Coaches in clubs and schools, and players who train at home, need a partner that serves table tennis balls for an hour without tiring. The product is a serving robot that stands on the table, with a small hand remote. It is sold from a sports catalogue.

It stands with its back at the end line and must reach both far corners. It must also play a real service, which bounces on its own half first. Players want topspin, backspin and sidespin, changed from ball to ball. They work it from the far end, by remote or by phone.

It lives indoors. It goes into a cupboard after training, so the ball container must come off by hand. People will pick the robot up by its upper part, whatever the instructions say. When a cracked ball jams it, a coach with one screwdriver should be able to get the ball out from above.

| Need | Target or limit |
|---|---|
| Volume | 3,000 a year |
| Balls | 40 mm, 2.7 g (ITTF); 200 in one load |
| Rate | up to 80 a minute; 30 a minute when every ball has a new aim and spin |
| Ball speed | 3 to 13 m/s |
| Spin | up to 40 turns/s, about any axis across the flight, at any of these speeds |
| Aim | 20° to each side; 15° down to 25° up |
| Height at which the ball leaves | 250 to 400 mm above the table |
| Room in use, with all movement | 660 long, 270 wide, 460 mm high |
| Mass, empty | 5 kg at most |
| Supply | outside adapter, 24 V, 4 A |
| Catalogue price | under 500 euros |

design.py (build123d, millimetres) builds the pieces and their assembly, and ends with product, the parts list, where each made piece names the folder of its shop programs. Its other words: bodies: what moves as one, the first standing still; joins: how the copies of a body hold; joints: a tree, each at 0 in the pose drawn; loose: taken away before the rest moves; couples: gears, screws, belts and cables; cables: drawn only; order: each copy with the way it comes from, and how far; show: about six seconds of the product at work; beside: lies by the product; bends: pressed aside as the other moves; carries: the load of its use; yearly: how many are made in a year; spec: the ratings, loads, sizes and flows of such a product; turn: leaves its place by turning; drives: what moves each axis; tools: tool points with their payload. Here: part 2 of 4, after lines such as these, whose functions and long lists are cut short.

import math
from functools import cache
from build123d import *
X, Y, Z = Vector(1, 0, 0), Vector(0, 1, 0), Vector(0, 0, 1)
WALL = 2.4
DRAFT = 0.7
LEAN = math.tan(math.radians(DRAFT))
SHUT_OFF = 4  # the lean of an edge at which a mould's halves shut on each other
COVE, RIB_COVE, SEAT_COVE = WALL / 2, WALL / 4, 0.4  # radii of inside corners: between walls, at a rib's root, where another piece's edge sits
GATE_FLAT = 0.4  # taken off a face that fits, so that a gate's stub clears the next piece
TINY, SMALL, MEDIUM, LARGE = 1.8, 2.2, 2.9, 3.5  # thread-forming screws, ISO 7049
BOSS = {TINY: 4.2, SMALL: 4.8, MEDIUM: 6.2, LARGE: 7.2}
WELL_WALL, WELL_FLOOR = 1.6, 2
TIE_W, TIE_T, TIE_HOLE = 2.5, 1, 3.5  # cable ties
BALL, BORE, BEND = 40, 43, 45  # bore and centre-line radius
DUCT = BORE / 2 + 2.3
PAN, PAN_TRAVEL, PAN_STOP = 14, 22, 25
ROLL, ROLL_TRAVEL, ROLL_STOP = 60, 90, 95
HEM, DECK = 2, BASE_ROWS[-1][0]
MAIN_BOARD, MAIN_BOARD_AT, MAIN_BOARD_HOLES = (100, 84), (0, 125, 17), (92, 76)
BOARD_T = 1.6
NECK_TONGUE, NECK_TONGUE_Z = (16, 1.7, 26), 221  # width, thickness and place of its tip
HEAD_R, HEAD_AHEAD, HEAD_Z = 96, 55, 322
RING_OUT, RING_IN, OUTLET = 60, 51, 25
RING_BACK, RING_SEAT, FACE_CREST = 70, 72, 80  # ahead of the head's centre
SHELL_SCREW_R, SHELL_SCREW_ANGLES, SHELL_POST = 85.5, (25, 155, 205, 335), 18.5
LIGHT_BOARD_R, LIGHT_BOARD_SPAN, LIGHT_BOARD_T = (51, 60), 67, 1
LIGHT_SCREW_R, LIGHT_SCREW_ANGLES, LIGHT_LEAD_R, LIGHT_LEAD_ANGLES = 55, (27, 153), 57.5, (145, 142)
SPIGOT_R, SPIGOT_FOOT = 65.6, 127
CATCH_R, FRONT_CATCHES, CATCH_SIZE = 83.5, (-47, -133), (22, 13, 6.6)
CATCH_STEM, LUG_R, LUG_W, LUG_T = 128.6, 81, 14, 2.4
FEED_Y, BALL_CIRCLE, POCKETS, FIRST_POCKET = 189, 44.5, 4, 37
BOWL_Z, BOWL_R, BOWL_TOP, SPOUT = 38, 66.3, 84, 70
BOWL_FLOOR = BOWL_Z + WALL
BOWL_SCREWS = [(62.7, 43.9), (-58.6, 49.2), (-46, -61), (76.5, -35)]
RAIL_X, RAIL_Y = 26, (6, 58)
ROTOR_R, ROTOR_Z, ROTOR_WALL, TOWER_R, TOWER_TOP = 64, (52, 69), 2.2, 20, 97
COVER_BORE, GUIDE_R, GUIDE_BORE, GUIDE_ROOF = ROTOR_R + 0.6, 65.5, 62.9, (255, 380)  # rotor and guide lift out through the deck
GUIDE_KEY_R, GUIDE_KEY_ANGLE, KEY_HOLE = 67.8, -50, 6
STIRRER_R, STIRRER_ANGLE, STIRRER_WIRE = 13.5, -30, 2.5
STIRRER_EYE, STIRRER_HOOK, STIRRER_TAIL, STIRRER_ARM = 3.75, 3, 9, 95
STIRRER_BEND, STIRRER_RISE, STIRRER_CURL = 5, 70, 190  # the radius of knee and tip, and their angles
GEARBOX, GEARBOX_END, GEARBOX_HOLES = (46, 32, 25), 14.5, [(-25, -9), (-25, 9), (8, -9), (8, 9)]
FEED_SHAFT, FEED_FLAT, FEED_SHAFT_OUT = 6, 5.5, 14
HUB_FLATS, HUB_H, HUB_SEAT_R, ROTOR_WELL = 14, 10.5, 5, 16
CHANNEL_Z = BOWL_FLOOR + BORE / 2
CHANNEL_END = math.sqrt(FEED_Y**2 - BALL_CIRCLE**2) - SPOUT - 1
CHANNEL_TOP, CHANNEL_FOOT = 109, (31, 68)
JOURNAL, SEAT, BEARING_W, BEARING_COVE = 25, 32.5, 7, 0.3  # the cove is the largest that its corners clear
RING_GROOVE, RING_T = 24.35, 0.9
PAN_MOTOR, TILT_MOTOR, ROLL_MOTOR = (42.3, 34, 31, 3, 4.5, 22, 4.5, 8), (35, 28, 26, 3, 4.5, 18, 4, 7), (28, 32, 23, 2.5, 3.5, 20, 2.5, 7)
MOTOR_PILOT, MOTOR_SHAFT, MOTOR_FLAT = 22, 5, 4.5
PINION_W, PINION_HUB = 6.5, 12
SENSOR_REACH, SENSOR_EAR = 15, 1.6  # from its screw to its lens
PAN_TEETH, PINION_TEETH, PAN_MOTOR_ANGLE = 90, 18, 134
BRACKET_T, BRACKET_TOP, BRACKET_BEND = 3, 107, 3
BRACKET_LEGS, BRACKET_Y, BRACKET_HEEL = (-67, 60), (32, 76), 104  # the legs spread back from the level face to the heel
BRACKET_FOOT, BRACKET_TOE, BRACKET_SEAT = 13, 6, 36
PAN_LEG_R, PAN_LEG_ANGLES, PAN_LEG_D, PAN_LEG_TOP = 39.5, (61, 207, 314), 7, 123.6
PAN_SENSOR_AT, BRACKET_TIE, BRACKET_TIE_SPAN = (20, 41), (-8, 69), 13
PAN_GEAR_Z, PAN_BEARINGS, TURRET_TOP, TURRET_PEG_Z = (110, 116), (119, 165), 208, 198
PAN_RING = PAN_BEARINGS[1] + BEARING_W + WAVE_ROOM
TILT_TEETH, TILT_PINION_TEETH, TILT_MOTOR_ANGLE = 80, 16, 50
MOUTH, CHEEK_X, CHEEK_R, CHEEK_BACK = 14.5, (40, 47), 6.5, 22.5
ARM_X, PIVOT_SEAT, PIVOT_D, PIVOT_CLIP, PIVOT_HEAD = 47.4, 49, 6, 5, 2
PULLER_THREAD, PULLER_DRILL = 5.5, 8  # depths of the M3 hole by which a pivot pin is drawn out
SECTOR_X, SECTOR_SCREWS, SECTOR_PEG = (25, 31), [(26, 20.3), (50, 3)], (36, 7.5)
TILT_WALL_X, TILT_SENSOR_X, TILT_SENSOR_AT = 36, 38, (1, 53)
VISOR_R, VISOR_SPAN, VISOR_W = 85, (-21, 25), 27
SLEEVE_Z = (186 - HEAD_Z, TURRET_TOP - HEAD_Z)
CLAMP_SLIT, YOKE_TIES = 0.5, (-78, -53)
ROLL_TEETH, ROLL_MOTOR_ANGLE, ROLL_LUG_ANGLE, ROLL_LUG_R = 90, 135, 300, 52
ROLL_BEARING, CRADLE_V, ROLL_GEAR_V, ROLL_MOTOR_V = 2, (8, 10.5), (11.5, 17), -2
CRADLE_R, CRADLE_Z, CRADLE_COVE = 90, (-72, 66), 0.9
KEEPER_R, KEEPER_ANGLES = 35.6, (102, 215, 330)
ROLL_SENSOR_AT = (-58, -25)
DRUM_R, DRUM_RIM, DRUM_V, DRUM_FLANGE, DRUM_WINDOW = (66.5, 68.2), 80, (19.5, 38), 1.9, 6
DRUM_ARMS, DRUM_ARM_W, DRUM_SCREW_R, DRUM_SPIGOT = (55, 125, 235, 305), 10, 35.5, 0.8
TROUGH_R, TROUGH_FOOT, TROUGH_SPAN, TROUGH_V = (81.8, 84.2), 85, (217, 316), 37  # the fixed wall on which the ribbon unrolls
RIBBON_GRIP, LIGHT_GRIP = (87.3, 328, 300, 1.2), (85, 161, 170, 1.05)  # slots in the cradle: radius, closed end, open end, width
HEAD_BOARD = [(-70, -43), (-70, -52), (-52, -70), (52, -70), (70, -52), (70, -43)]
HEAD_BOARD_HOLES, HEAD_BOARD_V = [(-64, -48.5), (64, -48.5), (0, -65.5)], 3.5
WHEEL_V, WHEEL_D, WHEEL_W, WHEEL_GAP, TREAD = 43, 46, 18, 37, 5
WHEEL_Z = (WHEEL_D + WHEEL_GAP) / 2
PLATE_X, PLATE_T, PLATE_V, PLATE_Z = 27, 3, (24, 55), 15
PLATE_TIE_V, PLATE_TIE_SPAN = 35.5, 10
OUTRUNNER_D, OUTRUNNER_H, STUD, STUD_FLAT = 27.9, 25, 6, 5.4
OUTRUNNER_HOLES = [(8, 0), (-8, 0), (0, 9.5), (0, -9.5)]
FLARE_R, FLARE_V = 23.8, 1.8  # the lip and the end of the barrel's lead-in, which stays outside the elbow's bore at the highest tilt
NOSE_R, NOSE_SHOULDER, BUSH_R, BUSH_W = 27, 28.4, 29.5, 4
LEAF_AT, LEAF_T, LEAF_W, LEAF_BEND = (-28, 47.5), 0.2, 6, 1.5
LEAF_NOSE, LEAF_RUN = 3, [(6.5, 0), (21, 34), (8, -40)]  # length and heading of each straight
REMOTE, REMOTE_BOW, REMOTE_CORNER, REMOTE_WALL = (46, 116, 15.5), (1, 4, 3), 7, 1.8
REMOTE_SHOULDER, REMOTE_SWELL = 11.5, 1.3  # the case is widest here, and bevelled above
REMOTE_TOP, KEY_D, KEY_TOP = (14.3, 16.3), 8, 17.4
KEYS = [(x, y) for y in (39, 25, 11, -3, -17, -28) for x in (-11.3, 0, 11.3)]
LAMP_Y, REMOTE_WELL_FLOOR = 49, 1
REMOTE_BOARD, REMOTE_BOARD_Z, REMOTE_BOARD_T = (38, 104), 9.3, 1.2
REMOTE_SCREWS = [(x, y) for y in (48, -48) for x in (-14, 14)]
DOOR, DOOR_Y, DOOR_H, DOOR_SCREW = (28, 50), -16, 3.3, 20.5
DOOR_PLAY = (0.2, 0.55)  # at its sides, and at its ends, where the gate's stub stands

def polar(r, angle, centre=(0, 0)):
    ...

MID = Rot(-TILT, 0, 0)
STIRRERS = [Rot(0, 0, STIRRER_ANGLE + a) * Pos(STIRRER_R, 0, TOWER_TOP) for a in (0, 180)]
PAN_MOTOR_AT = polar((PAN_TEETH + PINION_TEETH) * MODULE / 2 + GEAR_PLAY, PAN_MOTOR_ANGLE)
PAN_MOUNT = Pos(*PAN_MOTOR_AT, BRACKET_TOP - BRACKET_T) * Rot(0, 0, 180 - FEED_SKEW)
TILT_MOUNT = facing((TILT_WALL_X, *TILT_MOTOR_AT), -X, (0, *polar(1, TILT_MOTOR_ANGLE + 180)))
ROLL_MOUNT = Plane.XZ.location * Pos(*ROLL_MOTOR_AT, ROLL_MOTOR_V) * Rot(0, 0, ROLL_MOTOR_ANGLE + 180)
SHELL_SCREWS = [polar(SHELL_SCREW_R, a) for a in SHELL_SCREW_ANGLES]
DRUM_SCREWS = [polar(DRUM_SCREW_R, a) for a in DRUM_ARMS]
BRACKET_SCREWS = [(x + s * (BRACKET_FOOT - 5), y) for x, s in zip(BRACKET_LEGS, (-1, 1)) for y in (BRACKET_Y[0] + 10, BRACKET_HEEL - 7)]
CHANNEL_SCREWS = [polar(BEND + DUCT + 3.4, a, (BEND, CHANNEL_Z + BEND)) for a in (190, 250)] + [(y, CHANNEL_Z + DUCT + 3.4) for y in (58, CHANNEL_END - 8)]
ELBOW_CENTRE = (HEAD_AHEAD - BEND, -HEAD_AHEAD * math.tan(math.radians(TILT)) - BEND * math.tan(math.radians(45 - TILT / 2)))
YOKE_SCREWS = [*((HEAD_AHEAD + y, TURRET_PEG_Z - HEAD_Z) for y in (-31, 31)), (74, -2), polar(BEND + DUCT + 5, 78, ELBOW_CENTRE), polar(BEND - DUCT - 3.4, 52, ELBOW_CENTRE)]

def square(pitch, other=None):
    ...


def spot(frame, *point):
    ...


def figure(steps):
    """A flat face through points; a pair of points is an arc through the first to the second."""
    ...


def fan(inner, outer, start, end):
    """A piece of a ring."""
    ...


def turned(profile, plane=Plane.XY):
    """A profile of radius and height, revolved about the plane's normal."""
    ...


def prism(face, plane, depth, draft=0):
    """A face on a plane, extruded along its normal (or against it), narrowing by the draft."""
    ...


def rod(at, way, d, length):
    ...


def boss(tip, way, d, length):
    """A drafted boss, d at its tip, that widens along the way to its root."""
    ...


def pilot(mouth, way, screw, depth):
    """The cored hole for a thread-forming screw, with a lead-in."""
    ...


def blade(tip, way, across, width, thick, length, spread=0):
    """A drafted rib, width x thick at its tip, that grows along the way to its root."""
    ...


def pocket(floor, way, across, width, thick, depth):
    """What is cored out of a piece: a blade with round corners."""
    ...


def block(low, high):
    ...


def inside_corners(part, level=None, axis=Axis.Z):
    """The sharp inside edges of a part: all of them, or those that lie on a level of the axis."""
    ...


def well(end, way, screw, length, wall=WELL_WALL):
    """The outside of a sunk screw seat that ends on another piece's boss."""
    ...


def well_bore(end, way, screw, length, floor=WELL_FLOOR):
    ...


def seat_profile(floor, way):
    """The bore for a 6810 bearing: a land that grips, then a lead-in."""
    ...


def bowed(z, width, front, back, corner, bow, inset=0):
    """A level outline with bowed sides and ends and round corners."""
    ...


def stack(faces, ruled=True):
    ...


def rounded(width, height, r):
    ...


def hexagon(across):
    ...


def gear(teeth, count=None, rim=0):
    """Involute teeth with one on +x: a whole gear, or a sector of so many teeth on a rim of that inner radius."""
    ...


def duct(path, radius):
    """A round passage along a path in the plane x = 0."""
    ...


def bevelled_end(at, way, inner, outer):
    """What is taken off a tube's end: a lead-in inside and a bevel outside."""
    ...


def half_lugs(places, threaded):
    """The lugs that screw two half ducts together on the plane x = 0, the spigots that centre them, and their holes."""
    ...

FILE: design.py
def catch_room():
    """The hollow under a catch, open toward the hopper."""
    long, wide, _ = CATCH_SIZE
    with BuildPart() as room:
        with BuildSketch():
            SlotOverall(long - 3.6, wide - 3.6, rotation=90)
            with Locations((-wide / 2, 0)):
                Rectangle(wide - 4, 2 * long)
        extrude(amount=LUG_T + 0.05)
    return room.part


def make_hopper_catch():
    """On the deck at z = 0; the hopper's lug turns in under its -x side."""
    long, wide, high = CATCH_SIZE
    roof, stem = LUG_T + 0.05, CATCH_STEM - DECK + 0.3  # short of its pad, so that the screw draws the catch down
    with BuildPart() as catch:
        with BuildSketch():
            SlotOverall(long, wide, rotation=90)
        extrude(amount=high, taper=2)
        fillet(catch.edges().group_by(Axis.Z)[-1], 1)
        with BuildSketch(Plane.XY.offset(high)):
            SlotOverall(long - 5.5, wide - 5.5, rotation=90)
        extrude(amount=roof + 1.9 - high, taper=10, mode=Mode.SUBTRACT)
        add(catch_room(), mode=Mode.SUBTRACT)
        add(boss((1.5, 0, stem), Z, 5.7, roof + 0.5 - stem))
        add(boss((2, 6.5, -2), Z, 1.9, roof + 2.5))  # keeps it from turning
        add(pilot((1.5, 0, stem), Z, MEDIUM, 7), mode=Mode.SUBTRACT)
    return catch.part


# ---------------------------------------------------------------- remote


def remote_outline(z, inset):
    return bowed(z, REMOTE[0], -REMOTE[1] / 2, REMOTE[1] / 2, REMOTE_CORNER, REMOTE_BOW, inset)


def remote_body(inset=0):
    with BuildPart() as body:
        shoulder = [] if inset else [remote_outline(REMOTE_SHOULDER, -REMOTE_SWELL)]
        add(stack([remote_outline(inset, inset + 0.5), *shoulder, remote_outline(REMOTE[2] + inset, inset)]))
        fillet(body.edges().group_by(Axis.Z)[0], 3.5 - inset)
    return body.part


def door_recess(grow=0):
    with BuildPart() as recess:
        with BuildSketch(Plane((0, DOOR_Y, 0))):
            RectangleRounded(DOOR[0] + 2 * grow, DOOR[1] + 2 * grow, 4 + grow)
        extrude(amount=DOOR_H + max(grow, 0), taper=2)
    return recess.part


def make_remote_case():
    doors = [(0, DOOR_Y + s * DOOR_SCREW) for s in (1, -1)]
    with BuildPart() as case:
        add(remote_body())
        add(remote_body(REMOTE_WALL), mode=Mode.SUBTRACT)
        add(stack([remote_outline(REMOTE_TOP[0], 1.2), remote_outline(REMOTE[2] + 1, 1.1)]), mode=Mode.SUBTRACT)
        add(door_recess(1.6))
        add([well((*p, REMOTE_BOARD_Z), -Z, SMALL, REMOTE_BOARD_Z - 1, 1.1) for p in REMOTE_SCREWS])
        add([boss((*p, DOOR_H + 5.7), -Z, BOSS[SMALL], 4.7) for p in doors])
        add(door_recess(), mode=Mode.SUBTRACT)
        with BuildSketch(Plane((0, DOOR_Y, DOOR_H))):  # the cell comes out here
            RectangleRounded(DOOR[0] - 4, 33, 3)
        extrude(amount=3, mode=Mode.SUBTRACT)
        add([pilot((*p, DOOR_H), Z, SMALL, 5.7) for p in doors], mode=Mode.SUBTRACT)
        add([cut for p in REMOTE_SCREWS for cut in well_bore((*p, REMOTE_BOARD_Z), -Z, SMALL, REMOTE_BOARD_Z, REMOTE_WELL_FLOOR)], mode=Mode.SUBTRACT)
    return case.part


def make_remote_top():
    low, high = REMOTE_TOP
    board = REMOTE_BOARD_Z + REMOTE_BOARD_T
    with BuildPart() as top:
        extrude(remote_outline(low, 1.4), amount=high - low)
        fillet(top.edges().group_by(Axis.Z)[-1], 0.9)
        split(bisect_by=Plane.XZ.offset(GATE_FLAT - top.part.bounding_box().max.Y))
        add([boss((*p, board), Z, BOSS[SMALL], low - board + 0.3) for p in REMOTE_SCREWS])
        add([pilot((*p, board), Z, SMALL, 4.8) for p in REMOTE_SCREWS], mode=Mode.SUBTRACT)
        with BuildSketch(Plane.XY.offset(low)):
            with Locations(*KEYS):
                Circle(KEY_D / 2 + 0.2)
            with Locations((0, LAMP_Y)):
                SlotOverall(9, 2)
        extrude(amount=high - low, mode=Mode.SUBTRACT)
    return top.part


def make_keypad():
    board, mat = REMOTE_BOARD_Z + REMOTE_BOARD_T, REMOTE_TOP[0]
    middle, long = (KEYS[0][1] + KEYS[-1][1]) / 2, KEYS[0][1] - KEYS[-1][1] + 11
    with BuildPart() as keypad:
        with BuildSketch(Plane((0, middle, board))):
            RectangleRounded(35, long, 4)
        extrude(amount=mat - board, taper=1)
        with BuildSketch(Plane((0, middle, board))):
            RectangleRounded(32, long - 3, 2.5)
        extrude(amount=mat - board - 0.8, taper=1, mode=Mode.SUBTRACT)
        add([turned([(0, board + 2.25), (1.6, board + 2.25), (2.4, mat - 0.6), (KEY_D / 2, mat - 0.6), (KEY_D / 2 - 0.1, KEY_TOP - 0.8), ((KEY_D / 2 - 0.4, KEY_TOP - 0.25), (KEY_D / 2 - 1, KEY_TOP)), (0, KEY_TOP)], Plane((*p, 0))) for p in KEYS])
    return keypad.part


def make_battery_door():
    screws = [(0, DOOR_Y + s * DOOR_SCREW, DOOR_H) for s in (1, -1)]
    wide, long = DOOR[0] - 2 * DOOR_PLAY[0], DOOR[1] - 2 * DOOR_PLAY[1]
    with BuildPart() as door:
        with BuildSketch(Plane((0, DOOR_Y, 0))):
            RectangleRounded(wide, long, 3.8)
        extrude(amount=DOOR_H, taper=2)
        with BuildSketch(Plane((0, DOOR_Y, DOOR_H))):
            RectangleRounded(wide - 3, long - 3, 2.4)
        extrude(amount=1.4 - DOOR_H, taper=2, mode=Mode.SUBTRACT)
        add([well(p, -Z, SMALL, DOOR_H - 1, 1.1) for p in screws])
        add([cut for p in screws for cut in well_bore(p, -Z, SMALL, DOOR_H, 1.2)], mode=Mode.SUBTRACT)
    return door.part


# ---------------------------------------------------------------- feeder and channel


def bowl_outline(z, grow, spout=SPOUT):
    """The bowl's round with the spout that leaves it on a tangent."""
    r, inner = BOWL_R + grow, BALL_CIRCLE - BORE / 2 - grow
    return Pos(0, 0, z) * figure([(r, 0), ((-r, 0), (inner, -math.sqrt(r * r - inner * inner))), (inner, -spout), (r, -spout)])


def bowl_body(grow, floor, lean, past=0):
    return stack([bowl_outline(z, grow + (shift := (z - BOWL_Z) * lean), SPOUT + shift + past) for z in (floor, BOWL_TOP)])


def bowl_ears():
    """The ears by which bowl and cover are screwed to the chassis."""
    with BuildSketch() as ears:
        for x, y in BOWL_SCREWS:
            SlotCenterPoint((x * 0.96, y * 0.96) if y > 0 or x < 0 else (x - 3, y), (x, y), 14.4)
        add(bowl_outline(0, WALL / 2), mode=Mode.SUBTRACT)
    return ears.sketch


def gearbox_holes():
    return [(y, -x) for x, y in GEARBOX_HOLES]


def key_hole():
    """A straight key reaches the hub's set screw through the bowl's wall."""
    return boss((0, 2 - BOWL_R, BOWL_Z + FEED_SHAFT_OUT - HUB_H / 2), -Y, KEY_HOLE, 8)


def make_feeder_bowl():
    with BuildPart() as bowl:
        add(bowl_body(WALL + 0.6, BOWL_Z, -LEAN))
        extrude(Pos(0, 0, BOWL_Z) * bowl_ears(), amount=WALL)
        add(bowl_body(0, BOWL_FLOOR, LEAN, 5), mode=Mode.SUBTRACT)
        add(blade((RAIL_X - 1.2, -sum(RAIL_Y) / 2, ROTOR_Z[0] - 1.5), -Z, Y, RAIL_Y[1] - RAIL_Y[0], 2.4, ROTOR_Z[0] - BOWL_FLOOR - 1))  # peels the balls out of the pockets
        fillet(inside_corners(bowl.part, BOWL_FLOOR), COVE)
        with BuildSketch(Plane.XY.offset(BOWL_Z)):
            Circle(5.3)
            with Locations(*gearbox_holes()):
                Circle(1.7)
            with Locations(*BOWL_SCREWS):
                Circle(LARGE / 2 + 0.2)
        extrude(amount=WALL, mode=Mode.SUBTRACT)
        add(key_hole(), mode=Mode.SUBTRACT)
    return bowl.part


def guide_keyway(level, wide):
    """The notch for the exit guide's key, in a wall that lies on the level."""
    return Rot(0, 0, GUIDE_KEY_ANGLE) * block((GUIDE_BORE, -wide / 2, level), (GUIDE_KEY_R + 1, wide / 2, level + WALL))


def make_bowl_cover():
    """It roofs the spout and carries the exit guide."""
    with BuildPart() as cover:
        with BuildSketch(Plane.XY.offset(BOWL_TOP)):
            add(bowl_outline(0, WALL + 3))
            add(bowl_ears())
            Circle(COVER_BORE, mode=Mode.SUBTRACT)
        extrude(amount=WALL)
        add(guide_keyway(BOWL_TOP, 3), mode=Mode.SUBTRACT)
        add([well((*p, BOWL_FLOOR), Z, LARGE, BOWL_TOP - BOWL_FLOOR + 1) for p in BOWL_SCREWS])
        add([cut for p in BOWL_SCREWS for cut in well_bore((*p, BOWL_FLOOR), Z, LARGE, 50)], mode=Mode.SUBTRACT)
    return cover.part


def make_exit_guide():
    """A sleeve that stands in the cover, under the hopper's spigot. To clear a jam it lifts out with the rotor, which has one screw."""
    seat, top = BOWL_TOP + WALL, SPIGOT_FOOT - 0.4
    slope, spigot, reach = (top - seat) * LEAN, COVER_BORE - 0.6, GUIDE_KEY_R - GUIDE_BORE - 1
    key, out = polar(GUIDE_KEY_R - reach / 2, GUIDE_KEY_ANGLE), (*polar(1, GUIDE_KEY_ANGLE), 0)
    with BuildPart() as roof:  # over the exit; the balls drop in beside it
        with BuildSketch(Plane.XZ) as section:
            Polygon((TOWER_R + 3.5, BOWL_TOP), (GUIDE_BORE + 0.5, BOWL_TOP), (GUIDE_BORE + 0.5, seat + WALL), (GUIDE_BORE + WALL * LEAN, seat + WALL), (GUIDE_BORE, seat), (TOWER_R + 3.5, seat), align=None)
            fillet(section.vertices().sort_by_distance((GUIDE_BORE, seat))[0], COVE)
        revolve(axis=Axis.Z, revolution_arc=GUIDE_ROOF[1] - GUIDE_ROOF[0])
    with BuildPart() as guide:
        add(turned([(GUIDE_BORE, BOWL_TOP), (spigot - 0.3, BOWL_TOP), (spigot, BOWL_TOP + 0.8), (spigot, seat), (GUIDE_R, seat), (GUIDE_R - slope, top), (GUIDE_BORE + slope, top), (GUIDE_BORE, seat)]))
        add(Rot(0, 0, GUIDE_ROOF[0]) * roof.part)
        add(blade((RAIL_X - 1.2, -sum(RAIL_Y) / 2, ROTOR_Z[1] + 1.5), Z, Y, RAIL_Y[1] - RAIL_Y[0], 2.4, BOWL_TOP - ROTOR_Z[1] - 1))
        fillet(inside_corners(guide.part, BOWL_TOP).sort_by(SortBy.LENGTH)[-2:], RIB_COVE)
        add([blade((*key, top), -Z, out, reach, 1.6, top - seat), blade((*key, BOWL_TOP), Z, out, reach + 2 * slope - 0.2, 2.4, WALL)])
        fillet(inside_corners(guide.part).filter_by_position(Axis.Z, seat + WALL, top), RIB_COVE)
    return guide.part


def rotor_outline(z, inset):
    """Four pockets; the flank that follows each ball is swept back like a gear's, so it pushes along the spout."""
    r, tip, steps = BORE / 2 + inset, ROTOR_R - inset, []
    shift = math.degrees(inset / tip)
    for k in range(POCKETS):
        a = k * 360 / POCKETS + FIRST_POCKET
        centre = polar(BALL_CIRCLE, a)
        steps += [polar(tip, a - 25 - shift), polar(r, a - 100, centre), (polar(r, a + 180, centre), polar(r, a + 104, centre)),
                  (polar(54, a + 31.5 + shift * 1.3), polar(tip, a + 41 + shift * 1.9)), (polar(tip, a + 53), polar(tip, a + 65 - shift))]
    return Pos(0, 0, z) * figure(steps)


def rotor_body(inset=0):
    low, high = ROTOR_Z
    with BuildPart() as body:
        add(stack([rotor_outline(low, inset), rotor_outline(high - inset, inset + 0.5)]))
        if inset:
            fillet(body.edges() - body.edges().group_by(Axis.Z)[0], inset / 2)
        add(turned([(0, high - 4), (TOWER_R - inset, high - 4), (TOWER_R - 0.6 - inset, TOWER_TOP - 2 - inset / 2), (TOWER_R - 2.6 - inset / 2, TOWER_TOP - inset), (0, TOWER_TOP - inset)]))
    return body.part


def d_section(d, flat):
    r = d / 2
    half = math.sqrt(r * r - (flat - r) ** 2)
    return figure([(flat - r, half), ((-r, 0), (flat - r, -half))])


def make_rotor():
    shaft_end = BOWL_Z + FEED_SHAFT_OUT
    foot, off = shaft_end - 7.5, STIRRER_WIRE / 2 + 0.85
    nibs = [(off - STIRRER_EYE, STIRRER_TAIL - 2, X), (-off - STIRRER_EYE, STIRRER_TAIL - 2, X), (0, -off - STIRRER_EYE, Y)]
    with BuildPart() as rotor:
        add(rotor_body())
        add(rotor_body(ROTOR_WALL), mode=Mode.SUBTRACT)
        add(boss((0, 0, foot), Z, ROTOR_WELL + 4, TOWER_TOP - foot - 1))
        fillet(inside_corners(rotor.part, ROTOR_Z[1]) + inside_corners(rotor.part, TOWER_TOP - ROTOR_WALL), ROTOR_WALL / 2)
        add([s * blade((0.5, 0, -9.5), Z, X, 9, 5.2, 8) for s in STIRRERS])  # takes a stirrer's screw
        add([s * blade((x, y, STIRRER_WIRE - 0.2), -Z, way, 1.5, 2.8, 3) for s in STIRRERS for x, y, way in nibs])  # they keep its eye from turning and slipping
        add([s * pilot((0, 0, 0), -Z, MEDIUM, 8) for s in STIRRERS], mode=Mode.SUBTRACT)
        add(boss((0, 0, shaft_end + WELL_FLOOR), Z, ROTOR_WELL, 50), mode=Mode.SUBTRACT)
        fillet(inside_corners(rotor.part, shaft_end + WELL_FLOOR), ROTOR_WALL / 2)
        add(prism(hexagon(HUB_FLATS + 0.4), Plane.XY.offset(foot), shaft_end + SEAT_COVE - foot, DRAFT), mode=Mode.SUBTRACT)
        fillet(inside_corners(rotor.part).filter_by_position(Axis.Z, foot, shaft_end + 1), SEAT_COVE)
        add(turned([(0, shaft_end), (HUB_SEAT_R, shaft_end), (HUB_SEAT_R + 1, shaft_end + SEAT_COVE), (0, shaft_end + SEAT_COVE)]))  # bears on the hub, so that its edges clear the coves
        add(rod((0, 0, shaft_end), Z, 3.2, WELL_FLOOR), mode=Mode.SUBTRACT)
    return rotor.part


def make_rotor_hub():
    """It takes the torque off the shaft's flat; the set screw lies along +y."""
    with BuildPart() as hub:
        extrude(hexagon(HUB_FLATS), amount=HUB_H)
        add([rod((0, 0, 0), Z, FEED_SHAFT + 0.02, HUB_H), rod((0, 0, HUB_H / 2), Y, 3, HUB_FLATS)], mode=Mode.SUBTRACT)
    return hub.part


def make_stirring_spring():
    """About its eye. The arm leans out through the hopper's throat and breaks the arches that the balls build there."""
    middle, x = STIRRER_WIRE / 2, -STIRRER_EYE

    def bend(centre, start, angle):
        return ThreePointArc(*((x, *polar(STIRRER_BEND, start + angle * t, centre)) for t in (0, 0.5, 1)))

    with BuildPart() as spring:
        with BuildLine() as path:
            hook = Line((-x, STIRRER_HOOK, middle), (-x, 0, middle))
            eye = ThreePointArc(hook @ 1, (0, x, middle), (x, 0, middle))
            Line(eye @ 1, (x, STIRRER_TAIL, middle))
            knee = bend((STIRRER_TAIL, middle + STIRRER_BEND), -90, STIRRER_RISE)
            tip = Line(knee @ 1, knee @ 1 + (knee % 1) * STIRRER_ARM) @ 1
            bend(polar(STIRRER_BEND, STIRRER_RISE + 90, (tip.Y, tip.Z)), STIRRER_RISE - 90, STIRRER_CURL)
        with BuildSketch(Plane(hook @ 0, z_dir=hook % 0)):
            Circle(middle)
        sweep(path=path.wire())
    return spring.part


def channel_path():
    centre = (BEND, CHANNEL_Z + BEND)
    with BuildLine(Plane.YZ) as path:
        Line((CHANNEL_END + 3, CHANNEL_Z), (BEND, CHANNEL_Z))
        ThreePointArc((BEND, CHANNEL_Z), polar(BEND, 225, centre), (0, centre[1]))
        Line((0, centre[1]), (0, CHANNEL_TOP + 3))
    return path.wire()


def channel_half(threaded):
    lugs, spigots, holes = half_lugs(CHANNEL_SCREWS, threaded)
    centre, (x, y) = (BEND, CHANNEL_Z + BEND), CHANNEL_FOOT
    with BuildPart() as half:
        add(duct(channel_path(), DUCT))
        split(bisect_by=Plane.YZ)
        with BuildSketch(Plane.YZ):  # flanges along the seam
            with Locations(centre):
                add(fan(BEND + DUCT - 1, BEND + DUCT + 5, 186, 274))
            add(figure([(50, CHANNEL_Z + DUCT - 1), (CHANNEL_END - 4, CHANNEL_Z + DUCT - 1), (CHANNEL_END - 4, CHANNEL_Z + DUCT + 5), (50, CHANNEL_Z + DUCT + 5)]))
        extrude(amount=2)
        add(lugs + spigots)
        add(blade((x + 5, y, BOWL_Z + 1.1), -X, Y, 12, 2, x + 5, 4))
        add(duct(channel_path(), BORE / 2), mode=Mode.SUBTRACT)
        add([bevelled_end((0, CHANNEL_END, CHANNEL_Z), Y, BORE / 2, DUCT), bevelled_end((0, 0, CHANNEL_TOP), Z, BORE / 2, DUCT)], mode=Mode.SUBTRACT)
        add(holes, mode=Mode.SUBTRACT)
        add(blade((x - 2, y, BOWL_Z), X, Y, LARGE + 0.3, 10, 8), mode=Mode.SUBTRACT)  # slot for the foot's screw
    return half.part


def make_channel_right():
    return channel_half(True)


def make_channel_left():
    with BuildPart() as half:
        mirror(channel_half(False), Plane.YZ)
    return half.part


# ---------------------------------------------------------------- pan joint


def bracket_top():
    """The outline of the bracket's level face between its bends."""
    edge = BRACKET_T + BRACKET_BEND
    (left, right), (front, back) = BRACKET_LEGS, BRACKET_Y
    return [(left + edge, back), (left + edge, front), (left + edge + 1, 18), (-39, 5), (-39, -9), (-42, -12), (-42, -22), (-22, -42), (24, -42), (36, -30), (39, -12), (39, 8), (right - edge - 1, 22), (right - edge, front), (right - edge, back)]


def bracket_holes():
    """Clearance holes as (x, y, d), and the tapped holes."""
    motor = [(*tuple(spot(PAN_MOUNT, *p, 0))[:2], 3.4) for p in square(PAN_MOTOR[2])]
    lens = (PAN_SENSOR_AT[0] - SENSOR_REACH, PAN_SENSOR_AT[1], 5)
    tie = [(BRACKET_TIE[0] + s * BRACKET_TIE_SPAN / 2, BRACKET_TIE[1], TIE_HOLE) for s in (1, -1)]
    return [(0, 0, 2 * DUCT + 0.6), (*PAN_MOTOR_AT, MOTOR_PILOT + 0.2), *motor, lens, *tie], [*(polar(PAN_LEG_R, a) for a in PAN_LEG_ANGLES), PAN_SENSOR_AT]


def make_pan_bracket():
    (left, right), (front, back), t = BRACKET_LEGS, BRACKET_Y, BRACKET_T
    top, foot = BRACKET_TOP - t / 2, BRACKET_SEAT + t / 2
    plain, tapped = bracket_holes()
    edge = t + BRACKET_BEND
    with BuildPart() as bracket:
        with BuildSketch(Plane.XZ.offset(-BRACKET_HEEL)):
            with BuildLine():
                FilletPolyline((left - BRACKET_FOOT, foot), (left + t / 2, foot), (left + t / 2, top), (right - t / 2, top), (right - t / 2, foot), (right + BRACKET_FOOT, foot), radius=BRACKET_BEND + t / 2)
            trace(line_width=t)
        extrude(amount=BRACKET_HEEL - front)
        with BuildSketch(Plane.YZ):
            Polygon((back, BRACKET_TOP), (back, BRACKET_TOP - edge), (BRACKET_HEEL, BRACKET_SEAT + edge), (BRACKET_HEEL, BRACKET_TOP), align=None)
        extrude(amount=100, both=True, mode=Mode.SUBTRACT)
        with BuildSketch(Plane.XY.offset(BRACKET_SEAT)):  # the toes clear the housing's corners
            with Locations((left - BRACKET_FOOT, front), (right + BRACKET_FOOT, front)):
                RegularPolygon(BRACKET_TOE, 4)
        extrude(amount=t, mode=Mode.SUBTRACT)
        with BuildSketch(Plane.XY.offset(BRACKET_TOP - t)):
            Polygon(*bracket_top(), align=None)
        extrude(amount=t)
        with BuildSketch(Plane.XY.offset(BRACKET_TOP - t)):
            for x, y, d in plain + [(*p, 3) for p in tapped]:
                with Locations((x, y)):
                    Circle(d / 2)
        extrude(amount=t, mode=Mode.SUBTRACT)
        add([rod((*p, BRACKET_SEAT), Z, 4, t) for p in BRACKET_SCREWS], mode=Mode.SUBTRACT)
    return bracket.part


def pan_housing_outside():
    return boss((0, 0, PAN_BEARINGS[1] + BEARING_W), -Z, 2 * (SEAT + 2.2), PAN_BEARINGS[1] + BEARING_W - PAN_BEARINGS[0])


def make_pan_housing():
    low, high = PAN_BEARINGS
    shoulder = low + BEARING_W
    legs = [polar(PAN_LEG_R, a) for a in PAN_LEG_ANGLES]
    with BuildPart() as housing:
        add(pan_housing_outside())
        with BuildSketch(Plane.XY.offset(low)):
            for a in PAN_LEG_ANGLES:
                SlotCenterPoint(polar(PAN_LEG_R - 3, a), polar(PAN_LEG_R, a), PAN_LEG_D + 1)
        extrude(amount=2.6)
        add([boss((*p, BRACKET_TOP), Z, PAN_LEG_D, low - BRACKET_TOP + 0.5) for p in legs] + [boss((*p, PAN_LEG_TOP), -Z, PAN_LEG_D, 2.5) for p in legs])
        add(turned([(0, low), *seat_profile(shoulder, -1)[::-1], (SEAT - 0.02 - (high - shoulder) * LEAN, shoulder), *seat_profile(high, 1), (0, high + BEARING_W)]), mode=Mode.SUBTRACT)
        add([blade((*polar(SEAT - 0.5, a), high), -Z, (*polar(1, a), 0), 2.4, 1.3, high - shoulder) for a in range(20, 360, 45)])  # the outer rings stop on these ribs
        add([boss((*p, BRACKET_TOP), Z, 3.2, PAN_LEG_TOP - BRACKET_TOP) for p in legs], mode=Mode.SUBTRACT)
    return housing.part


def journal_land(start):
    """Where a bearing's inner ring grips."""
    return [(JOURNAL, start - 0.3), (JOURNAL + 0.02, start), (JOURNAL + 0.02, start + BEARING_W)]


def ring_groove(start, way):
    return [(RING_GROOVE, start + way * 0.02), (RING_GROOVE, start + way * (RING_T + 0.08)), (JOURNAL, start + way * (RING_T + 0.3))]


def turret_bore():
    """From the top down: it is narrowest in the middle, and flares over the channel's end."""
    foot = CHANNEL_TOP + 0.5
    return [(BORE / 2 + 0.9, TURRET_TOP), (BORE / 2 + 0.2, (foot + TURRET_TOP) / 2), (22.5, PAN_BEARINGS[0] + 2), (23.4, foot)]


def make_turret():
    (low, high), foot = PAN_GEAR_Z, CHANNEL_TOP + 0.5
    ear = PAN_MOTOR_ANGLE - PAN_LEG_ANGLES[0] - PAN_STOP - math.degrees(math.asin((PAN_LEG_D / 2 + 0.1) / PAN_LEG_R))  # its flanks stop on the housing's legs
    with BuildPart() as turret:
        with BuildSketch(Plane.XY.offset(low)):
            add(gear(PAN_TEETH, 15, 41.3), rotation=PAN_MOTOR_ANGLE)
        extrude(amount=high - low)
        with BuildSketch(Plane.XY.offset(low)):
            add(fan(JOURNAL, 43.5, -ear, ear), rotation=PAN_MOTOR_ANGLE)
        extrude(amount=WALL)
        add([blade((*polar(33.5, a), high - 0.5), -Z, (*polar(1, a), 0), 17, 1.3, 4) for a in (PAN_MOTOR_ANGLE + k for k in (-24, 0, 24))])
        add(turned([(26.4, foot), (26.25, PAN_BEARINGS[0]), *journal_land(PAN_BEARINGS[0])[1:], (JOURNAL, PAN_BEARINGS[0] + BEARING_W + 0.3),
                    *journal_land(PAN_BEARINGS[1]), (JOURNAL, PAN_RING), *ring_groove(PAN_RING, 1), (JOURNAL, TURRET_TOP - 0.6), (JOURNAL - 0.6, TURRET_TOP), *turret_bore()]))
        add(rod((-30, 0, TURRET_PEG_Z), X, 4.1, 60), mode=Mode.SUBTRACT)
    return turret.part

def pinion(teeth):
    """Teeth from z = 0, the hub above them; the set screw lies along +x."""
    with BuildPart() as part:
        extrude(gear(teeth), amount=PINION_W)
        add(turned([(0, PINION_W), (PINION_HUB / 2, PINION_W), (PINION_HUB / 2, 2 * PINION_W - 0.4), (PINION_HUB / 2 - 0.4, 2 * PINION_W), (0, 2 * PINION_W)]))
        r = MOTOR_SHAFT / 2 + 0.01
        add(turned([(0, 0), (r + 0.3, 0), (r, 0.3), (r, 2 * PINION_W - 0.3), (r + 0.3, 2 * PINION_W), (0, 2 * PINION_W)]), mode=Mode.SUBTRACT)
        add(rod((0, 0, 1.5 * PINION_W), X, 3, PINION_HUB), mode=Mode.SUBTRACT)
    return part.part


def make_pinion():
    return pinion(PINION_TEETH)


def make_tilt_pinion():
    return pinion(TILT_PINION_TEETH)


# ---------------------------------------------------------------- tilt joint


def elbow_path():
    with BuildLine(Plane.YZ) as path:
        Line((HEAD_AHEAD, SLEEVE_Z[1] + 1), polar(BEND, 0, ELBOW_CENTRE))
        ThreePointArc(polar(BEND, 0, ELBOW_CENTRE), polar(BEND, 45, ELBOW_CENTRE), polar(BEND, 90, ELBOW_CENTRE))
    return path.wire()


def mouth_room():
    """The room in front of the elbow's mouth, between the cheeks, in which the barrel swings."""
    return MID * prism(figure([(-13, -38), (MOUTH, -38), (MOUTH, 38), (-13, 38)]), Plane.YZ, CHEEK_X[0], SHUT_OFF)


def clamp_slit():
    """The seam stays open along the sleeve, so that the two screws there squeeze it on the turret."""
    low, high = SLEEVE_Z
    return block((-1, 0, low - 30), (CLAMP_SLIT / 2, 3 * HEAD_AHEAD, high + 14))


def sector_screws():
    return [tuple(spot(MID, 0, *p))[1:] for p in SECTOR_SCREWS]


def yoke_half(threaded):
    """A half of the elbow on +x, with its cheek, its half of the clamp on the turret and of the visor behind the head's slot."""
    lugs, spigots, holes = half_lugs(YOKE_SCREWS, threaded)
    (low, high), riser = SLEEVE_Z, Plane((0, HEAD_AHEAD, 0), x_dir=-X, z_dir=Z)
    width, thick, tip = NECK_TONGUE
    socket = (tip + 7, HEAD_AHEAD, NECK_TONGUE_Z - HEAD_Z)
    with BuildPart() as half:
        add(duct(elbow_path(), DUCT))
        add(turned([(0, low - 1), (JOURNAL + WALL, low - 1), (JOURNAL + WALL, high + 0.6), (DUCT - 0.5, high + 4.4), (0, high + 4.4)], riser))
        split(bisect_by=Plane.YZ)
        with BuildSketch(Plane.YZ):  # webs on the seam
            add(figure([polar(BEND + DUCT - 1, 10, ELBOW_CENTRE), polar(VISOR_R + 1, VISOR_SPAN[0] + 1), (polar(VISOR_R + 1, 0), polar(VISOR_R + 1, VISOR_SPAN[1] - 1)),
                        polar(BEND + DUCT - 1, 50, ELBOW_CENTRE), (polar(BEND + DUCT - 1, 30, ELBOW_CENTRE), polar(BEND + DUCT - 1, 10, ELBOW_CENTRE))]))
            with Locations((HEAD_AHEAD, TURRET_PEG_Z - HEAD_Z)):
                RectangleRounded(72, 14, 3)
            with Locations(ELBOW_CENTRE):
                add([fan(BEND + DUCT - 1, BEND + DUCT + 6, 75.8, 80.2), fan(BEND - DUCT - 4, BEND - DUCT + 1, 43, 61)])
        extrude(amount=2.2)
        add(stack([Plane.YZ.offset(x) * fan(VISOR_R - 0.5 + x * LEAN, VISOR_R + 2 - x * LEAN, VISOR_SPAN[0] + x / 100, VISOR_SPAN[1] - x / 100) for x in (0, VISOR_W)]))
        fillet(inside_corners(half.part, 2.2, Axis.X).sort_by(SortBy.LENGTH)[-2:], RIB_COVE)
        add(lugs)
        add(clamp_slit(), mode=Mode.SUBTRACT)
        cheek = figure([(0, -CHEEK_R), (CHEEK_BACK, -CHEEK_R), (CHEEK_BACK, CHEEK_R), (0, CHEEK_R), ((-CHEEK_R, 0), (0, -CHEEK_R))])
        add(MID * prism(cheek, Plane.YZ.offset(CHEEK_X[1]), 15 - CHEEK_X[1], -DRAFT))
        add([blade(socket, -X, Y, width + 3.2, thick + 3.2, 14), *spigots])
        if not threaded:
            add([boss((SECTOR_X[0], *p), -X, BOSS[MEDIUM], SECTOR_X[0] - x) for p, x in zip(sector_screws(), (0, 10))])
            add(MID * boss((SECTOR_X[0] + 3, *SECTOR_PEG), -X, 2.9, 10))
        add(duct(elbow_path(), BORE / 2), mode=Mode.SUBTRACT)
        add(turned([(0, low - 2), (JOURNAL, low - 2), (JOURNAL, high + 0.1), (BORE / 2 - 0.5, high + 2.4), (0, high + 2.4)], riser), mode=Mode.SUBTRACT)
        add([mouth_room(), bevelled_end((0, HEAD_AHEAD, low), -Z, JOURNAL, JOURNAL + WALL)], mode=Mode.SUBTRACT)
        fillet(inside_corners(half.part, CHEEK_X[0], Axis.X), COVE)
        fillet(inside_corners(half.part).filter_by_position(Axis.X, BORE / 2, DUCT), RIB_COVE)  # where the cheek's arm and the neck's socket stand on the elbow
        if not threaded:
            add([pilot((SECTOR_X[0], *p), -X, MEDIUM, depth) for p, depth in zip(sector_screws(), (11, 7))], mode=Mode.SUBTRACT)
        add(boss((JOURNAL - 2.3, HEAD_AHEAD, TURRET_PEG_Z - HEAD_Z), X, 3.9, 3))  # keys into the turret
        add(holes, mode=Mode.SUBTRACT)
        add(blade((tip, *socket[1:]), X, Y, width + 0.06, thick + 0.06, 9), mode=Mode.SUBTRACT)
        r, (inner, outer) = PIVOT_D / 2, CHEEK_X
        add(turned([(0, inner), (r, inner), (r + 0.07, outer - 0.3), (r + 0.35, outer), (0, outer)], Plane.YZ), mode=Mode.SUBTRACT)
        add([MID * pocket((DUCT + 0.3, 17.5, 0), X, Y, 5.1, 8, 25), MID * pocket((CHEEK_X[0] + WALL, 9.6, 0), X, Y, 6.2, 8.4, 6)], mode=Mode.SUBTRACT)
    return half.part


def make_yoke_right():
    return yoke_half(False)


def make_yoke_left():
    with BuildPart() as half:
        mirror(yoke_half(True), Plane.YZ)
    return half.part


def make_tilt_sector():
    rim, second = 36.3, SECTOR_SCREWS[1]
    with BuildPart() as sector:
        with BuildSketch():
            add(gear(TILT_TEETH, 13, rim), rotation=TILT_MOTOR_ANGLE)
        extrude(amount=SECTOR_X[1] - SECTOR_X[0])
        with BuildSketch():
            add(figure([polar(rim + 1, 79), polar(rim - 3, 79), (polar(29.5, 55), polar(28.5, 25)), (second[0] - 14, second[1] - 1), (second[0], second[1] - 4.5), ((second[0] + 4.5, second[1]), (second[0], second[1] + 4.5)),
                        polar(41, 13), polar(rim + 1, 19), (polar(rim + 1, 50), polar(rim + 1, 79))]))
        extrude(amount=3.2)
        add([rod((*p, 0), Z, MEDIUM + 0.3, 4) for p in SECTOR_SCREWS] + [rod((*SECTOR_PEG, 0), Z, 3.05, 4)], mode=Mode.SUBTRACT)
    return sector.part


def pivot_pin_profile():
    """The head bears on the 688 bearing at z = 0, the shoulder on the cheek; the groove takes a DIN 6799 clip."""
    shoulder, grip = (x - PIVOT_SEAT - 5 for x in CHEEK_X[::-1])
    seat, shank, groove = 4.004, PIVOT_D / 2 - 0.02, PIVOT_CLIP / 2
    return [(0, PIVOT_HEAD), (4.9, PIVOT_HEAD), (5.3, PIVOT_HEAD - 0.4), (5.3, 0), (seat, 0), (seat, shoulder + 0.4), (seat - 0.4, shoulder), (shank, shoulder), (shank, grip),
            (groove, grip), (groove, grip - 0.9), (shank, grip - 0.9), (shank, grip - 2), (shank - 0.4, grip - 2.4), (0, grip - 2.4)]


def make_pivot_pin():
    with BuildPart() as part:
        add(turned(pivot_pin_profile()))
        add([rod((0, 0, PIVOT_HEAD), -Z, d, deep) for d, deep in ((3, PULLER_THREAD), (2.5, PULLER_DRILL))], mode=Mode.SUBTRACT)
    return part.part


def tilt_wall_room():
    """All beyond the drafted inner face of the wall that carries the tilt motor."""
    x = TILT_WALL_X - 3
    return prism(figure([(x, -CRADLE_V[1]), (130, -CRADLE_V[1]), (130, 90), (x + (90 + CRADLE_V[1]) * LEAN, 90)]), Plane.XY.offset(11), 56)


def tilt_wall_ramp():
    """A shallow ramp in the plate's back, from under that wall to the edge."""
    return blade((TILT_WALL_X - 3, 3 - CRADLE_V[0], 19.5), X, Z, 15.6, 6, 80)


def arm_room(side):
    """All beyond the drafted inner face of a pivot arm."""
    return prism(figure([(side * (ARM_X - 0.1), -14), (side * 130, -14), (side * 130, 14), (side * (ARM_X - 0.1 + 28 * LEAN), 14)]), Plane.XY.offset(-10.6), 21.2)


def roll_stops():
    return [polar(50, ROLL_LUG_ANGLE + s * (ROLL_STOP + 5)) for s in (1, -1)]


def make_cradle():
    back, front = CRADLE_V
    floor = ROLL_BEARING + BEARING_W
    keepers = [polar(KEEPER_R, a) for a in KEEPER_ANGLES]
    corners = [tuple(spot(TILT_MOUNT, x, y, 0))[1:] for x, y in square(TILT_MOTOR[0])]
    wall = figure([(-front + 1, 26.5), (12, 28), *sorted(corners, key=lambda p: p[1])[:1], max(corners), max(corners, key=lambda p: p[1]), (-front + 1, 62.5)])
    sy, sz = TILT_SENSOR_AT
    with BuildPart() as cradle:
        with BuildSketch(Plane.XZ.offset(back)):
            Circle(CRADLE_R)
            with Locations((0, sum(CRADLE_Z) / 2)):
                Rectangle(2 * CRADLE_R, CRADLE_Z[1] - CRADLE_Z[0], mode=Mode.INTERSECT)
            for s in (1, -1):  # notches at the pivots, through which the leads pass
                add(figure([(s * (ARM_X + 2.4), -11.5), (s * 95, -24), (s * 95, 24), (s * (ARM_X + 2.4), 11.5)]), mode=Mode.SUBTRACT)
            add(fan(-CRADLE_Z[0] - 5, TROUGH_FOOT, *TROUGH_SPAN))
            for r, closed, mouth, wide in (RIBBON_GRIP, LIGHT_GRIP):
                add(fan(r - wide / 2, r + wide / 2, *sorted((closed, mouth))), mode=Mode.SUBTRACT)
            add(fan(RIBBON_GRIP[0], CRADLE_R + 1, RIBBON_GRIP[2], TROUGH_SPAN[1]), mode=Mode.SUBTRACT)
            with Locations((27.7, 36.5)):  # the sector's end swings in here
                RectangleRounded(8.6, 14, 2, mode=Mode.SUBTRACT)
        extrude(amount=front - back)
        add(prism(fan(*TROUGH_R, *TROUGH_SPAN), Plane.XZ.offset(front), TROUGH_V - front, DRAFT))
        add(boss((0, -ROLL_BEARING, 0), -Y, 2 * (SEAT + 2.4), BEARING_W))
        add(ROLL_MOUNT * blade((0, 0, 0), Z, X, 34, 34, back - ROLL_MOTOR_V + 0.5))
        add(prism(wall, Plane.YZ.offset(TILT_WALL_X), -4) & tilt_wall_room())
        fillet(inside_corners(cradle.part, -back, Axis.Y), CRADLE_COVE)
        add([boss((x, -ROLL_BEARING, z), -Y, BOSS[MEDIUM], BEARING_W) for x, z in keepers])
        add([boss((x, y, z), way, BOSS[MEDIUM], 4.8) for x, z in HEAD_BOARD_HOLES for y, way in ((-HEAD_BOARD_V, -Y), (-front - 3.6, Y))])
        add([boss((x, -SHELL_POST, z), Y, 7, SHELL_POST - front + 0.5) for x, z in SHELL_SCREWS])
        add([boss((x, -ROLL_GEAR_V[1] + 1, z), Y, 3.6, 6) for x, z in roll_stops()])
        add(boss((ROLL_SENSOR_AT[0], -front - 3, ROLL_SENSOR_AT[1]), Y, BOSS[SMALL], 3.5))
        fillet(inside_corners(cradle.part, -front, Axis.Y), RIB_COVE)
        fillet(inside_corners(cradle.part, -back, Axis.Y).filter_by_position(Axis.Z, -CRADLE_R, -KEEPER_R), RIB_COVE)  # at the board's bosses
        add(tilt_wall_ramp(), mode=Mode.SUBTRACT)
        add(block((TILT_WALL_X - 1, -back - 1, sz - 3.2), (TILT_SENSOR_X, sy + 3.2, sz + 3.2)))
        for s in (1, -1):
            arm = figure([(-front + 0.3, -10), (0, -10), ((10, 0), (0, 10)), (-front + 0.3, 10)])
            add(prism(arm, Plane.YZ.offset(s * (ARM_X + 2.4)), -s * 3) & arm_room(s))
            add(boss((s * (PIVOT_SEAT + 5), 0, 0), -s * X, 19.7, 5))
            add(turned([(0, ARM_X - 1), (6.7, ARM_X - 1), (6.7, PIVOT_SEAT), (7.99, PIVOT_SEAT), (7.99, PIVOT_SEAT + 2.9), (8.05, PIVOT_SEAT + 4.6), (8.4, PIVOT_SEAT + 5), (0, PIVOT_SEAT + 5)], Plane((0, 0, 0), z_dir=s * X)), mode=Mode.SUBTRACT)
        fillet(inside_corners(cradle.part, -back, Axis.Y).filter_by_position(Axis.Z, -11, 11), CRADLE_COVE)  # at the roots of the pivot arms
        add(turned([(0, ROLL_BEARING), *seat_profile(floor, -1)[::-1], (SEAT - 2, floor), (SEAT - 2, front), (0, front)], Plane.XZ), mode=Mode.SUBTRACT)
        fillet([edge for level, axis in ((-floor, Axis.Y), (PIVOT_SEAT, Axis.X), (-PIVOT_SEAT, Axis.X)) for edge in inside_corners(cradle.part, level, axis)], BEARING_COVE)
        add([pilot((x, -ROLL_BEARING, z), -Y, MEDIUM, 7.2) for x, z in keepers], mode=Mode.SUBTRACT)
        add([pilot((x, -HEAD_BOARD_V, z), -Y, MEDIUM, 8.5) for x, z in HEAD_BOARD_HOLES], mode=Mode.SUBTRACT)
        add([boss((x, -SHELL_POST, z), Y, MEDIUM + 0.3, SHELL_POST - back) for x, z in SHELL_SCREWS], mode=Mode.SUBTRACT)
        x, z = ROLL_SENSOR_AT
        add([pilot((x, -back, z), -Y, SMALL, 5.5), rod((x + SENSOR_REACH, -back, z), -Y, 4.5, 2.5)], mode=Mode.SUBTRACT)
        add([pilot((TILT_SENSOR_X, sy, sz), -X, SMALL, 5.5), rod((TILT_WALL_X, sy, sz - SENSOR_REACH), -X, 4.5, 3)], mode=Mode.SUBTRACT)
        add(ROLL_MOUNT * pocket((0, 0, 3), Z, X, 29.6, 29.6, front - ROLL_MOTOR_V - 3), mode=Mode.SUBTRACT)
        for mount, (_, _, pitch, screw, *_) in ((ROLL_MOUNT, ROLL_MOTOR), (TILT_MOUNT, TILT_MOTOR)):
            add([mount * rod((*p, 0), Z, d, 3) for p, d in [((0, 0), MOTOR_PILOT + 0.1), *((p, screw + 0.3) for p in square(pitch))]], mode=Mode.SUBTRACT)
    return cradle.part


# ---------------------------------------------------------------- roll joint and wheels


def barrel_bore():
    """The bore, from the flared mouth to the outlet."""
    return [(FLARE_R, -0.5), (22.5, FLARE_V), (BORE / 2 + 0.2, 34), (22.1, 61), (OUTLET - 0.2, 67), (OUTLET, RING_SEAT - 0.5)]


def make_barrel():
    shoulder, r, bush = ROLL_GEAR_V[1], 24.3, RING_SEAT - BUSH_W - 0.3
    pads = [(-v, z) for v in PLATE_V for z in (PLATE_Z, -PLATE_Z)]
    beam, (leaf_x, leaf_v) = (-PLATE_V[1], -PLATE_Z), LEAF_AT
    axis = Plane((0, 0, 0), x_dir=Z, z_dir=-Y)
    with BuildPart() as barrel:
        add(turned([(0, -0.5), (JOURNAL - 0.5, -0.5), (JOURNAL, 0), *ring_groove(ROLL_BEARING, -1)[::-1], *journal_land(ROLL_BEARING)[1:], (JOURNAL, ROLL_BEARING + BEARING_W + 0.3),
                    (JOURNAL, shoulder), (JOURNAL + 1.6, shoulder + 0.15), (JOURNAL + 1.6, shoulder + 1.6), (r, shoulder + 3), (r, 59), (NOSE_SHOULDER, bush - 1.8), (NOSE_SHOULDER, bush), (NOSE_R, bush + 0.05),
                    (NOSE_R, RING_SEAT - 1.1), (NOSE_R - 0.6, RING_SEAT - 0.5), (0, RING_SEAT - 0.5)], axis))
        add([blade((s * (JOURNAL + 1.5), 1.3 - shoulder, 0), -s * X, Z, 4.9, 3.2, 3) for s in (1, -1)])  # keys for the gear
        add([boss((PLATE_X, *p), -X, BOSS[MEDIUM], 14) for p in pads])
        add([boss((-PLATE_X, *beam), X, BOSS[MEDIUM], 14), boss((leaf_x, -leaf_v, 0), X, BOSS[SMALL], 6)])
        add(turned([(0, -0.5), *barrel_bore(), (0, RING_SEAT - 0.5)], axis), mode=Mode.SUBTRACT)
        add([boss((0, -WHEEL_V, s * WHEEL_Z), way, WHEEL_D + 2.6, 30) for s in (1, -1) for way in (X, -X)], mode=Mode.SUBTRACT)
        add([pilot((PLATE_X, *p), -X, MEDIUM, 8.2) for p in pads], mode=Mode.SUBTRACT)
        add([pilot((-PLATE_X, *beam), X, MEDIUM, 8.5), pilot((leaf_x, -leaf_v, 0), X, SMALL, 5)], mode=Mode.SUBTRACT)
        add([boss((s * 18, beam[0], 0), s * X, 3.5, 12) for s in (1, -1)], mode=Mode.SUBTRACT)  # for the ball beam
        add(blade((-18, -30.3, 0), -X, Z, LEAF_W + 1.6, 21, 12), mode=Mode.SUBTRACT)  # for the retaining leaf
    return barrel.part


def make_roll_gear():
    """Along z, which points ahead; the lug stops on the cradle's pegs and is the home switch's flag."""
    low, high = ROLL_GEAR_V
    collar = ROLL_BEARING + BEARING_W
    with BuildPart() as wheel:
        with BuildSketch(Plane.XY.offset(low)):
            add(gear(ROLL_TEETH), rotation=ROLL_MOTOR_ANGLE)
        extrude(amount=high - low)
        with BuildSketch(Plane.XY.offset(low)):
            add(fan(43, ROLL_LUG_R, -2.9, 2.9), rotation=ROLL_LUG_ANGLE)
        extrude(amount=2.8)
        add(turned([(JOURNAL + 2.7, low + 2.2), (41.2, low + 2.2), (41.4, high), (JOURNAL + 2.5, high)]), mode=Mode.SUBTRACT)
        add(turned([(0, collar), (JOURNAL + 2.1, collar), (JOURNAL + 2.3, low), (0, low)]))
        add(turned([(0, collar), (JOURNAL + 0.1, collar), (JOURNAL + 0.18, high - 0.4), (JOURNAL + 0.5, high), (0, high)]), mode=Mode.SUBTRACT)
        add([blade((s * (JOURNAL + 1), 0, high - 3.1), Z, Y, 5.1, 5, 4) for s in (1, -1)], mode=Mode.SUBTRACT)
        tip = DRUM_V[0] + DRUM_SPIGOT
        add([boss((*p, tip), -Z, BOSS[SMALL], tip - low - 1) for p in DRUM_SCREWS])
        add([pilot((*p, tip), -Z, SMALL, tip - low - 2.2) for p in DRUM_SCREWS], mode=Mode.SUBTRACT)
    return wheel.part


def drum_bore():
    low, high = DRUM_V
    return [(DRUM_R[0], low), (DRUM_R[0] + (high - low) * LEAN, high)]


def make_cable_drum():
    """Along z, as the gear that carries it. It rings the wheels, and the ribbon that crosses the roll joint winds on it between the flanges."""
    (low, high), (inner, outer), edge = DRUM_V, DRUM_R, DRUM_FLANGE - 0.5
    with BuildPart() as drum:
        add(turned([*drum_bore(), (DRUM_RIM, high), (DRUM_RIM, high - edge), (outer, high - DRUM_FLANGE), (outer, low + DRUM_FLANGE), (DRUM_RIM, low + edge), (DRUM_RIM, low)]))
        fillet(inside_corners(drum.part), (outer - inner) / 2)
        with BuildSketch(Plane.XY.offset(low)):
            for a in DRUM_ARMS:
                SlotCenterPoint(polar((DRUM_SCREW_R + inner) / 2, a), polar(inner, a), DRUM_ARM_W)
            Circle(inner + 0.5, mode=Mode.INTERSECT)
        extrude(amount=WALL)
        add([cut for p in DRUM_SCREWS for cut in (rod((*p, low), Z, SMALL + 0.3, WALL), rod((*p, low), Z, BOSS[SMALL] + 0.25, DRUM_SPIGOT))], mode=Mode.SUBTRACT)
        with BuildSketch(Plane.YZ):  # the leads and their plugs pass here, midway between the wheels
            with Locations((0, (low + high) / 2)):
                RectangleRounded(DRUM_WINDOW, high - low - 2 * DRUM_FLANGE - 0.2, 0.5)
        extrude(amount=outer + 1, both=True, mode=Mode.SUBTRACT)
    return drum.part


def motor_plate_holes():
    """(x, y, d) about the middle between the wheels; x points to the back."""
    motors = [(x, y + s * WHEEL_Z, d) for s in (1, -1) for (x, y), d in [((0, 0), 7), *((p, 3.3) for p in OUTRUNNER_HOLES)]]
    tie = [(WHEEL_V - PLATE_TIE_V + s * PLATE_TIE_SPAN / 2, 0, TIE_HOLE) for s in (1, -1)]
    return motors + tie + [(WHEEL_V - v, z, MEDIUM + 0.3) for v in PLATE_V for z in (PLATE_Z, -PLATE_Z)] + [(WHEEL_V - PLATE_V[1], 0, 4.5)]


def motor_plate_outline():
    r, back, front = 15, WHEEL_V - PLATE_V[0] + 4.5, WHEEL_V - PLATE_V[1] - 4.5
    waist = PLATE_Z + 5
    return figure([(back, -waist), (back, waist), (r, WHEEL_Z), ((0, WHEEL_Z + r), (-r, WHEEL_Z)), (front, waist), (front, -waist), (-r, -WHEEL_Z), ((0, -WHEEL_Z - r), (r, -WHEEL_Z))])


def make_motor_plate():
    with BuildPart() as plate:
        with BuildSketch():
            add(motor_plate_outline())
            for x, y, d in motor_plate_holes():
                with Locations((x, y)):
                    Circle(d / 2, mode=Mode.SUBTRACT)
        extrude(amount=PLATE_T)
    return plate.part


def hub_rim():
    r, half = WHEEL_D / 2 - TREAD, WHEEL_W / 2
    return [(r - 0.5, -half), (r, -0.8), (r - 0.5, half)]


def make_wheel_hub():
    """About the middle of the tread. The web sits on the motor's bell, six ribs centre it on the bell's turned outside, and the stud's flat drives it."""
    r, half, seat = WHEEL_D / 2 - TREAD - 2.4, WHEEL_W / 2, OUTRUNNER_H - PLATE_X
    bell = OUTRUNNER_D / 2 - 0.01
    land = figure([(r + 0.5, seat + 0.5), (bell - 0.1, seat + 0.5), (bell, seat - 1.6), (bell, seat - 4.5), (bell + 0.6, seat - 6), (r + 0.5, seat - 6)])
    with BuildPart() as centring:
        add(prism(land, Plane.XZ.offset(-2), 4))
        add(blade((r - 1, 0, seat - 6), Z, X, 6, 1.6, 7), mode=Mode.INTERSECT)
    with BuildPart() as hub:
        add(turned([(0, seat), (r - 0.2, seat), (r, -half), *hub_rim(), (r, half), (r - 0.2, seat + 2.8), (0, seat + 2.8)]))
        with PolarLocations(0, 6, 30):
            add(centring.part)
        with BuildSketch(Plane.XY.offset(seat)):
            add(d_section(STUD + 0.2, STUD_FLAT + 0.15))
            with PolarLocations(11, 6):  # air for the motor
                Circle(2.8)
        extrude(amount=2.8, mode=Mode.SUBTRACT)
    return hub.part


def make_wheel_tread():
    r, half = WHEEL_D / 2, WHEEL_W / 2
    with BuildPart() as tread:
        add(turned([*hub_rim(), (r - 1, half), (r - 0.15, half - 1), (r, -0.8), (r - 0.15, 1 - half), (r - 1, -half)]))
    return tread.part


def leaf_line():
    """The leaf's middle line, from its screwed end: x to the back, y into the barrel."""
    points = [(-LEAF_NOSE, -LEAF_T / 2)]
    for length, heading in LEAF_RUN:
        points.append(polar(length, heading, points[-1]))
    return points


def make_retaining_leaf():
    with BuildPart() as leaf:
        with BuildSketch(Plane.XZ):
            with BuildLine():
                FilletPolyline(*leaf_line(), radius=LEAF_BEND + LEAF_T / 2)
            trace(line_width=LEAF_T)
        extrude(amount=LEAF_W / 2, both=True)
        add(rod((0, 0, 0), -Z, SMALL + 0.2, 1), mode=Mode.SUBTRACT)
    return leaf.part


# ---------------------------------------------------------------- boards, bare


def bare_board(outline, holes, d, thick):
    with BuildPart() as bare:
        with BuildSketch():
            add(outline)
            with Locations(*holes):
                Circle(d / 2, mode=Mode.SUBTRACT)
        extrude(amount=thick)
    return bare.part


def main_board_shape():
    return rounded(*MAIN_BOARD, 3), square(*MAIN_BOARD_HOLES), 3.2, BOARD_T


def head_board_shape():
    return figure(HEAD_BOARD), HEAD_BOARD_HOLES, 3.2, BOARD_T


def light_board_shape():
    return fan(*LIGHT_BOARD_R, 90 - LIGHT_BOARD_SPAN, 90 + LIGHT_BOARD_SPAN), [polar(LIGHT_SCREW_R, a) for a in LIGHT_SCREW_ANGLES], 2, LIGHT_BOARD_T


def remote_board_shape():
    return rounded(*REMOTE_BOARD, 4), REMOTE_SCREWS, 2.4, REMOTE_BOARD_T


def make_main_board():
    return bare_board(*main_board_shape())


def make_head_board():
    return bare_board(*head_board_shape())


def make_light_board():
    return bare_board(*light_board_shape())


def make_remote_board():
    return bare_board(*remote_board_shape())


# ---------------------------------------------------------------- bought parts


def cross_recess(top, d):
    return [blade((0, 0, top - 0.45 * d), Z, way, 0.4 * d, 0.22 * d, 0.5 * d, 0.6 * d) for way in (X, Y)]


@cache
def make_tapping_screw(d, length, washer=0):
    """ISO 7049, or with a washer head of that diameter."""
    r, high = 0.95 * d, 0.83 * d
    flange = [(washer / 2, 0), (washer / 2, 0.6), (r, 0.6)] if washer else [(r, 0)]
    with BuildPart() as screw:
        add(turned([(0, -length), (0.1 * d, -length), (d / 2, 0.8 * d - length), (d / 2, 0), *flange, (r, 0.48 * d), ((0.85 * r, 0.7 * d), (0.65 * r, high)), (0, high)]))
        add(cross_recess(high, d), mode=Mode.SUBTRACT)
    return screw.part


@cache
def make_pan_screw(d, length):
    """ISO 7045."""
    r, high = {2.5: (2.5, 2.1), 3: (2.8, 2.4)}[d]
    with BuildPart() as screw:
        add(turned([(0, -length), (0.38 * d, -length), (d / 2, 0.12 * d - length), (d / 2, 0), (r, 0), (r, 0.45 * high), ((0.85 * r, 0.8 * high), (0.58 * r, high)), (0, high)]))
        add(cross_recess(high, d), mode=Mode.SUBTRACT)
    return screw.part


def hex_socket(top, across, deep):
    return prism(hexagon(across), Plane.XY.offset(top), -deep)


@cache
def make_button_screw(length):
    """ISO 7380 M3."""
    with BuildPart() as screw:
        add(turned([(0, -length), (1.15, -length), (1.5, 0.36 - length), (1.5, 0), (2.85, 0), (2.85, 0.25), ((2.25, 1.05), (1.25, 1.65)), (0, 1.65)]))
        add(hex_socket(1.65, 2, 1.1), mode=Mode.SUBTRACT)
    return screw.part
